Subject: Vacuum suction cups, two sizes

Hello,

We build packing machines and sell their wearing parts by the bag. We need our own vacuum suction cups for the grippers, in two sizes, 50,000 of each a year. They pick cartons, trays and embossed boards off uneven stacks.

At 0.6 bar below ambient, the larger must carry 0.3 kg and the smaller 0.15 kg on a level airtight surface, with a threefold reserve. Both must take up 8 mm of height error on work sloping 10° any way, and press on it with no more than 6 N. Texture is up to 0.5 mm deep under the larger cup and 0.8 mm under the smaller. The larger meets trays at 120 °C, the smaller nothing above 60 °C.

The cups go on our existing fittings, each with a stem and a wider head below a hexagon:
- Larger, G1/8: stem 6.8 mm across and 4 mm long, head 9 mm across and 3 mm long, bore 3.5 mm.
- Smaller, M5: stem 5.7 mm across and 3.5 mm long, head 6.8 mm across and 2 mm long, bore 2.5 mm.

Operators change cups by hand, without tools, with a push of 30 N at most. A cup must let go of the work before it leaves its fitting. The sizes should be told apart at a glance.

From hexagon to work we have 35 mm for the larger and 30 mm for the smaller, and 28 and 23 mm across. One of each together should stay under 8 g, as they ride on a fast arm.

We aim for a factory cost of €0.90 and €0.70, with tooling below €20,000 in all. Our contract maker is a general rubber and plastics firm: injection, transfer and compression presses, extrusion, sheet cutting, a toolroom and assembly benches, with outside suppliers for metal parts, springs and sheet goods.

Regards,
Purchasing, gripper spares

**Design reasoning**

**What the lift asks for**

The payloads weigh 0.3 × 9.81 = 2.9 N and 0.15 × 9.81 = 1.5 N. With the threefold reserve, the cups must hold 8.8 N and 4.4 N. The hardest landing combines both errors: 8 mm of travel at the centre and a 10° slope. The slope adds 12.5 × sin 10° = 2.2 mm at the large cup's edge and 1.8 mm at the small one's, so the worst edge moves 10.2 mm or 9.8 mm.

**1. Travel without a slide: a folding rubber wall**

A flat cup on a sprung plunger would give the travel. A steel rod 5 mm thick and 30 mm long weighs 4.6 g, though, so two rods alone pass the 8 g limit, and they still need a joint for the slope. A rubber bellows is guide, hinge and return spring in one piece. I choose that.

**2. How many folds**

I use two full folds and a flared lip that acts as a half fold.

- Large cup: crests 7.7 mm apart, each 2.8 mm thick over its outer radius, so a fold closes by 4.9 mm.
- Small cup: crests 7.1 mm apart, closing by 4.3 mm.

With the lip and the first flank, the strokes are 11 mm and 10 mm. One fold fewer leaves about 6 mm, which is too little. One more makes the cups 37.7 mm and 33.9 mm high, over both limits. As drawn they are 30 mm and 26.8 mm high with their faces on.

**3. A face that fills embossing**

A bare lip of 50 Shore A silicone is too stiff to fill texture 0.5 to 0.8 mm deep. A flat ring of soft closed-cell sponge does it, and closed cells stop air from passing sideways. The grade gives 25% at 35 kPa:

- Large: 3 mm thick, gives 0.75 mm.
- Small: 4 mm thick, gives 1.0 mm. A 3 mm ring would fall short of 0.8 mm.

The large ring is silicone sponge, for the 120 °C trays. The small one meets only 60 °C, so it can be EPDM, which is cheaper.

**4. Keeping the face on the work while the folds pull**

Under vacuum the folds draw the face toward the neck, over roughly the mean diameter of the wall: 19.2 mm on the large cup and 14.9 mm on the small. If the lip sealed a smaller circle than that, the cup could pull its own face off work that sticks to the stack. So the lip is a thin cone with a wide mouth, 20.5 mm and 16 mm. On the large cup, a thick flange with a 15 mm mouth would support the sponge better, but it loses on this point.

Inside the lip, nothing presses the sponge onto the work, so the vacuum spreads beneath it as far as the lip. The mouth area gives an ideal 330 mm² × 0.06 MPa = 19.8 N on the large cup and 201 × 0.06 = 12.1 N on the small. After losses to the folds and the bending lip I expect about 11 N and 7 N.

**5. Soft valleys, firm crests**

| | Large | Small |
|---|---|---|
| Crest diameter | 24.5 mm | 20 mm |
| Valley diameter | 16.6 mm | 12.4 mm |
| Wall at valleys | 1.2 mm | 0.8 mm |
| Wall at crests | 1.6 mm | 1.9 mm |

Thin valleys keep the closing force low, at an estimated 4.5 N and 3 N. Thick crests stay round under vacuum. They also make the hollows shallower, which matters when the body comes off its mould core: the valleys stretch from 14.2 to 21.3 mm and from 10.8 to 16.2 mm, 50% in each case. A small cup with 0.8 mm crests would have to stretch by 70%.

Vacuum closes the folds with ease. At 0.6 bar the large folds pull about 288 mm² × 0.06 = 17 N, against 4.5 N of spring and 2.9 N of payload.

**6. A neck that goes on by hand and stays on**

A clamp band would need a tool. Instead, the throat stretches over the fitting's head and closes on its stem. Throats of 6 mm and 5 mm on stems of 6.8 mm and 5.7 mm are stretched by 13% and 14%, which makes the static seal. Behind each throat, a shoulder catches the head in a pocket 10 mm or 7 mm wide.

The large head is the harder one to pass, since its throat must open by half. Three features help it:

- The lead-in opens to 9.4 mm, wider than the 9 mm head.
- The throat ends 3.2 mm from the hexagon, 0.8 mm short of the stem's length, so it has room to spring in behind the head.
- The shoulder's edge is rounded to 0.5 mm.

The estimated push is 25 N on the large cup and up to 16 N on the small, with the neck wetted.

**7. Silicone, pressed in a simple mould**

Silicone takes the 120 °C trays and stretches enough to leave the core. Injected liquid silicone would cycle faster, but its mould, with a cold runner and moving cores, puts the tooling budget at risk. Compression moulding needs only two plates and loose bars for the cores and necks. With 16 cavities and five minutes a heat, 50,000 cups take 3,125 heats, or 260 press hours a year for each size.

The folds are undercut along the axis, so the plates part in a plane through the centre lines. The core leaves through the mouth, which is wider than the valleys and adds no tighter ring. A separate neck bar forms the lead-in and meets the core in the throat.

The large body is orange with a red sponge; the small one is translucent with a black sponge.

**8. Joining sponge to lip**

Each lip ends in a flat land 2 mm wide, 141 mm² and 113 mm² in area. An unbroken ring of room-curing silicone adhesive there is both joint and seal, and it bends with the lip. Under vacuum the work presses the sponge against the land, so the payload does not pull on the bond. The flattening lip does pull at the rim of the bond, by an estimated 0.035 MPa, so the bond is still to be tested. Each sponge stands 0.25 mm proud of the lip all round, so slight misplacement still covers the land.

**Making**

- Bellows: press from weighed blanks, strip off the core with an air blast, trim the flash by hand, post-cure.
- Sponge rings: cut rim and hole in one stroke from bought sheet, on a steel-rule die.
- Bought in: silicone compound, sponge sheet, adhesive, primer. The cups carry no cables or hoses; air reaches them through the fitting.

**Assembly and service**

1. Inspect the bellows for tears, thin spots and flash in the throat.
2. Wipe the land and stand the bellows in a socket, lip upward.
3. Prime the EPDM ring. Lay the adhesive on the land and keep it off the cone.
4. Centre the ring with a pin through its hole into the throat, and press lightly.
5. Cure for a day, then leak-test on a smooth plate.
6. The operator wets the neck, then pushes and twists it onto the fitting. A worn cup is replaced whole.

**Check against the brief**

- Payload with threefold reserve: to be tested. The estimates are 11 / 2.94 = 3.7 and 7 / 1.47 = 4.8.
- 8 mm of height error with 10° of slope: to be tested. The worst edge uses 10.2 of 11 mm and 9.8 of 10 mm, which leaves the small cup little to spare. If it falls short, its folds must be pitched wider, for which 3.2 mm of height is free.
- Press on the work below 6 N: to be tested; estimated 4.5 N and 3 N.
- Texture of 0.5 and 0.8 mm: to be tested; the sponges give 0.75 and 1.0 mm at 35 kPa, which takes 4.9 N and 4.0 N on the lands. The small folds' 3 N alone gives only about 0.76 mm, so the deepest texture there needs a slightly harder press. Low work in an uneven stack meets half-open folds, which press less. That force must be worked out, and a softer sponge chosen if it doesn't seal.
- 120 °C and 60 °C: met by the choice of polymers; silicone serves to about 200 °C, EPDM to about 100 °C.
- Fitting by hand below 30 N: to be tested. A dry large neck will probably not seat with a straight push, so it must be wetted. The buyer has yet to say if that suits; if not, the throat must be redrawn.
- Letting go of the work before the fitting: to be tested. The necks should hold about 24 N and 20 N, against grips of 11 N and 7 N.
- Height: met, 30 and 26.8 mm of the 35 and 30 mm allowed. Width: met at rest, 25 and 20.5 mm of 28 and 23 mm; to be tested on sloping work, where the face can shift 1 to 2 mm sideways but has only 1.5 and 1.25 mm each side. A larger shift calls for a narrower face and lip.
- Mass: met by estimate, 6.5 g for the two against 8 g.
- Sizes told apart: met, by colour.
- Cost and tooling: not costed; both must be priced against €0.90, €0.70 and €20,000 before release. The two-plate moulds, die-cut sheet, EPDM on the small cup and absence of metal parts serve them.

Some weak spots stay open. The large neck can stand up to 0.8 mm off the hexagon before its shoulder meets the head, which shifts the face height by as much. Added to the 10.2 mm of edge travel, that takes the whole 11 mm stroke, so the large folds may need a wider pitch too. Full vacuum packs the folds a little beyond the rated stroke, so the held height is not exact. Trimming is handwork. Fatigue life is unknown until cups have been cycled.

design.py (build123d, millimetres) builds the pieces and their assembly, and ends with product, the parts list, where each made piece names the folder of its shop programs. Its other words: bodies: what moves as one, the first standing still; joins: how the copies of a body hold; joints: a tree, each at 0 in the pose drawn; order: each copy with the way it comes from, and how far; show: about six seconds of the product at work; stands: false if it is held, hung or bolted down; mounted: what a wall, door or bench holds; part_of: the larger machine; carries: the load of its use; yearly: how many are made in a year; spec: the ratings, loads, sizes and flows of such a product; drives: what moves each axis; tools: tool points with their payload.

FILE: design.py
"""Bellows vacuum cups of 2.5 folds with a bonded sponge ring, in two sizes."""

import math
from types import SimpleNamespace

from build123d import *


# Heights (_z) run from the end of the neck toward the sponge.
LARGE = SimpleNamespace(
    face_d=25, sponge_t=3, hole_d=6.5,
    height=27,
    crest_d=24.5, crest_z=11.9, crest_r=1.4, pitch=7.7,
    valley_d=16.6, valley_rise=4.1, valley_r=0.8,
    neck_d=15, neck_z=2.9, root_z=6.4, root_r=3,
    groove_d=13.2, groove_z=1.6, groove_r=0.6,
    bead_d=14, bead_r=0.5,
    wall=1.2, crest_wall=1.6, hollow_r=0.6,  # the thicker crests stay round under vacuum
    mouth_d=20.5,  # the lip is a thin cone, so the face seals a wider area than the folds pull over; its flat land, from here to the rim, carries the adhesive
    throat_d=6, throat_l=3.2,  # grips the 6.8 x 4 stem of a G1/8 push-on cup fitting, with room to spring in behind its head
    lead_in=1.7, shoulder_r=0.5,  # opens to 9.4 for that fitting's 9 mm head; 25 N seats the wetted neck, which then holds 24 N or more
    pocket_d=10, pocket_z=8,  # takes the head
    fitting_bore=3.5,
    stroke=11,  # 4.5 N flattens the lip and lays the folds on one another
    payload_kg=0.3,
)
SMALL = SimpleNamespace(
    face_d=20.5, sponge_t=4, hole_d=5.5,
    height=22.8,
    crest_d=20, crest_z=9.2, crest_r=1.4, pitch=7.1,
    valley_d=12.4, valley_rise=3.4, valley_r=0.7,
    neck_d=10, neck_z=3.5, root_z=4.7, root_r=1.2,
    groove_d=8.7, groove_z=2.4, groove_r=0.5,
    bead_d=10, bead_r=1,
    wall=0.8, crest_wall=1.9, hollow_r=0.8,  # the valleys stretch by half to come off the core
    mouth_d=16,
    throat_d=5, throat_l=3.5,  # grips the 5.7 x 3.5 stem of an M5 push-on cup fitting
    lead_in=0.8, shoulder_r=0,  # 16 N pushes the neck over that fitting's 6.8 mm head
    pocket_d=7, pocket_z=5.6,  # takes the head
    fitting_bore=2.5,
    stroke=10,  # 3 N flattens the lip and lays the folds on one another
    payload_kg=0.15,
)
FOLDS = 2  # full folds; the lip is the half
RIM_T = 0.3
EDGE_R = 0.5
TILT = 15  # of the face, each way
VACUUM_BAR = 0.6  # the large cup then holds about 11 N on a smooth plate, the small one about 7 N
SHOW_STROKE = 0.5
GRAVITY = 9.81

LYING_X, LYING_Y, LYING_YAW = 31.7, -16.8, 11
LYING_DIP = math.atan((SMALL.face_d - SMALL.crest_d) / 2 / (SMALL.height - SMALL.crest_z))
LYING_Z = SMALL.face_d / 2 * math.cos(LYING_DIP) - SMALL.height * math.sin(LYING_DIP)
STANDING = Location()
LYING = Pos(LYING_X, LYING_Y, LYING_Z) * Rot(0, 0, LYING_YAW) * Rot(0, math.degrees(LYING_DIP) - 90, 0)


def flank(a, b):
    """The ends of the straight line that leaves bend a and meets bend b at a tangent."""
    (ra, za, radius_a), (rb, zb, radius_b) = a, b
    heading = math.atan2(zb - za, rb - ra) - math.asin((radius_b - radius_a) / math.hypot(rb - ra, zb - za))
    right = Vector(math.sin(heading), -math.cos(heading))
    return Vector(ra, za) + right * radius_a, Vector(rb, zb) + right * radius_b


def half_section(bends):
    """A sketch of straight flanks and arcs. A bend is (centre r, centre z, radius): a positive radius bulges outward, 0 is a corner."""
    flanks = [flank(a, b) for a, b in zip(bends, bends[1:] + bends[:1])]
    with BuildSketch(Plane.XZ) as sketch:
        with BuildLine():
            for (_, _, radius), before, after in zip(bends, flanks[-1:] + flanks, flanks):
                if radius:
                    TangentArc(before[1], after[0], tangent=before[1] - before[0])
                Line(*after)
        make_face()
    return sketch.sketch


def folds(cup, crest_d, crest_r, valley_d, valley_r):
    """The bends of the crests and valleys, from the neck to the lip."""
    bends = []
    for fold in range(FOLDS):
        z = cup.crest_z + fold * cup.pitch
        bends.append((crest_d / 2 - crest_r, z, crest_r))
        bends.append((valley_d / 2 + valley_r, z + cup.valley_rise, -valley_r))
    return bends


def skin_section(cup):
    """The outside: end bead, groove, neck, its root, the folds, and the lip, which is as wide as the crests."""
    return half_section([
        (0, 0, 0),
        (cup.bead_d / 2 - cup.bead_r, cup.bead_r, cup.bead_r),
        (cup.groove_d / 2 + cup.groove_r, cup.groove_z, -cup.groove_r),
        (cup.neck_d / 2 - EDGE_R, cup.neck_z, EDGE_R),
        (cup.neck_d / 2 + cup.root_r, cup.root_z, -cup.root_r),
        *folds(cup, cup.crest_d, cup.crest_r, cup.valley_d, cup.valley_r),
        (cup.crest_d / 2, cup.height - RIM_T, 0),
        (cup.crest_d / 2, cup.height, 0),
        (0, cup.height, 0),
    ])


def chamber_section(cup):
    """The air passage: lead-in, throat, retaining shoulder, pocket, the folds' hollows and the mouth, which is wider than the valleys."""
    throat, pocket = cup.throat_d / 2, cup.pocket_d / 2
    return half_section([
        (0, 0, 0),
        (throat + cup.lead_in, 0, 0),
        (throat, cup.lead_in, 0),
        (throat + cup.shoulder_r, cup.throat_l - cup.shoulder_r, -cup.shoulder_r),
        (pocket - EDGE_R, cup.throat_l + EDGE_R, EDGE_R),
        (pocket + EDGE_R, cup.pocket_z, -EDGE_R),
        *folds(cup, cup.crest_d - 2 * cup.crest_wall, cup.hollow_r, cup.valley_d - 2 * cup.wall, cup.valley_r + cup.wall),
        (cup.mouth_d / 2, cup.height, 0),
        (0, cup.height, 0),
    ])


def bellows(cup):
    """Silicone of 50 Shore A, in one moulding; its wall is hinge, guide and return spring."""
    with BuildPart() as body:
        revolve(skin_section(cup), axis=Axis.Z)
        revolve(chamber_section(cup), axis=Axis.Z, mode=Mode.SUBTRACT)
    return body.part


def sponge_ring(cup):
    """The sealing face, cut from closed-cell sheet."""
    with BuildPart() as ring:
        with BuildSketch():
            Circle(cup.face_d / 2)
            Circle(cup.hole_d / 2, mode=Mode.SUBTRACT)
        extrude(amount=cup.sponge_t)
    return ring.part


def make_large_bellows():
    return bellows(LARGE)


def make_large_sponge_ring():
    return sponge_ring(LARGE)


def make_small_bellows():
    return bellows(SMALL)


def make_small_sponge_ring():
    return sponge_ring(SMALL)


def on_axis(place, z):
    """The point of a cup's centre line at height z."""
    return list((place * Pos(0, 0, z)).position)


def way(place, x, y, z):
    """A direction of a cup, in the product's frame."""
    return list((place * Pos(x, y, z)).position - place.position)


def flexure(name, cup, place):
    """Stroke (slide) and tilt (turn) of a cup's face. The work and the vacuum move it; the folds bring it back."""
    return {
        "name": f"{name} cup", "type": "turn-slide", "on": "necks", "moves": f"{name} face",
        "at": on_axis(place, cup.pocket_z + EDGE_R), "axis": way(place, 0, 0, -1), "about": way(place, 0, 1, 0),
        "range": {"slide": [0, cup.stroke], "turn": [-TILT, TILT]},
        "flexes": f"{name.title()} bellows-1", "holds_by": "load",
    }


CUPS = [("Large", LARGE, STANDING), ("Small", SMALL, LYING)]

if __name__ == "__main__":
    assembly = Compound(children=[
        STANDING * make_large_bellows(),  # Large bellows-1
        STANDING * Pos(0, 0, LARGE.height) * make_large_sponge_ring(),  # Large sponge ring-1
        LYING * make_small_bellows(),  # Small bellows-1
        LYING * Pos(0, 0, SMALL.height) * make_small_sponge_ring(),  # Small sponge ring-1
    ])

product = {
    "name": "Bellows vacuum cups with sponge rings",
    "yearly": 50000,
    "part_of": "vacuum gripper",
    "stands": False,
    "mounted": ["Large bellows-1", "Small bellows-1"],
    "pieces": {
        "Large bellows": {"folder": "large_bellows", "material": "silicone", "finish": "#d04514 plastic"},
        "Small bellows": {"folder": "small_bellows", "material": "silicone", "finish": "#d3d9df plastic"},
        "Large sponge ring": {"folder": "large_sponge_ring", "material": "foam", "finish": "#f5876b foam"},
        "Small sponge ring": {"folder": "small_sponge_ring", "material": "foam", "finish": "#1e1f20 foam"},
    },
    "bodies": {
        "necks": ["Large bellows-1", "Small bellows-1"],  # two separate cups, of which only the necks stand still
        "large face": ["Large sponge ring-1"],
        "small face": ["Small sponge ring-1"],
    },
    # RTV silicone adhesive covers each lip's land in an unbroken ring, over a primer under the black sponge
    "joins": [[f"{name} sponge ring-1", f"{name} bellows-1", "glue"] for name, _, _ in CUPS],
    "joints": [flexure("large", LARGE, STANDING), flexure("small", SMALL, LYING)],
    "drives": [],  # the cups have no electrics; ejector, valve and vacuum switch belong to the gripper
    "tools": [
        {"on": f"{name} sponge ring-1", "at": on_axis(place, cup.height + cup.sponge_t), "payload_kg": cup.payload_kg}
        for name, cup, place in CUPS
    ],
    "carries": [
        {"on": [f"{name} sponge ring-1"], "newtons": cup.payload_kg * GRAVITY, "way": way(place, 0, 0, 1)}
        for name, cup, place in CUPS
    ],
    "order": [
        {"put": ["Large bellows-1"]},
        {"put": ["Large sponge ring-1"], "from": way(STANDING, 0, 0, 1), "travel": 10},
        {"group": "small cup", "steps": [
            {"put": ["Small bellows-1"]},
            {"put": ["Small sponge ring-1"], "from": way(LYING, 0, 0, 1), "travel": 10},
        ]},
        {"put": ["@small cup"], "from": [1, 0, 0], "travel": 25},
    ],
    "show": [
        # the faces follow sloping work
        {"move": {"large cup.turn": -TILT, "small cup.turn": TILT}, "seconds": 1},
        {"move": {"large cup.turn": TILT}, "seconds": 1.2},
        {"move": {"large cup.turn": 0, "small cup.turn": 0}, "seconds": 0.8},
        # vacuum draws the work toward the necks and holds it
        {"move": {"large cup.slide": SHOW_STROKE * LARGE.stroke, "small cup.slide": SHOW_STROKE * SMALL.stroke}, "seconds": 1.2},
        {"move": {"large cup.slide": SHOW_STROKE * LARGE.stroke}, "seconds": 0.8},
        # vented, the bellows spring back
        {"move": {"large cup.slide": 0, "small cup.slide": 0}, "seconds": 1},
    ],
    "spec": {
        "grams": 6.5,
        "flows": [
            {"of": "air", "bar": -VACUUM_BAR, "in": on_axis(place, cup.height + cup.sponge_t / 2), "out": on_axis(place, cup.throat_l / 2), "bore": cup.fitting_bore}
            for _, cup, place in CUPS
        ],
    },
}
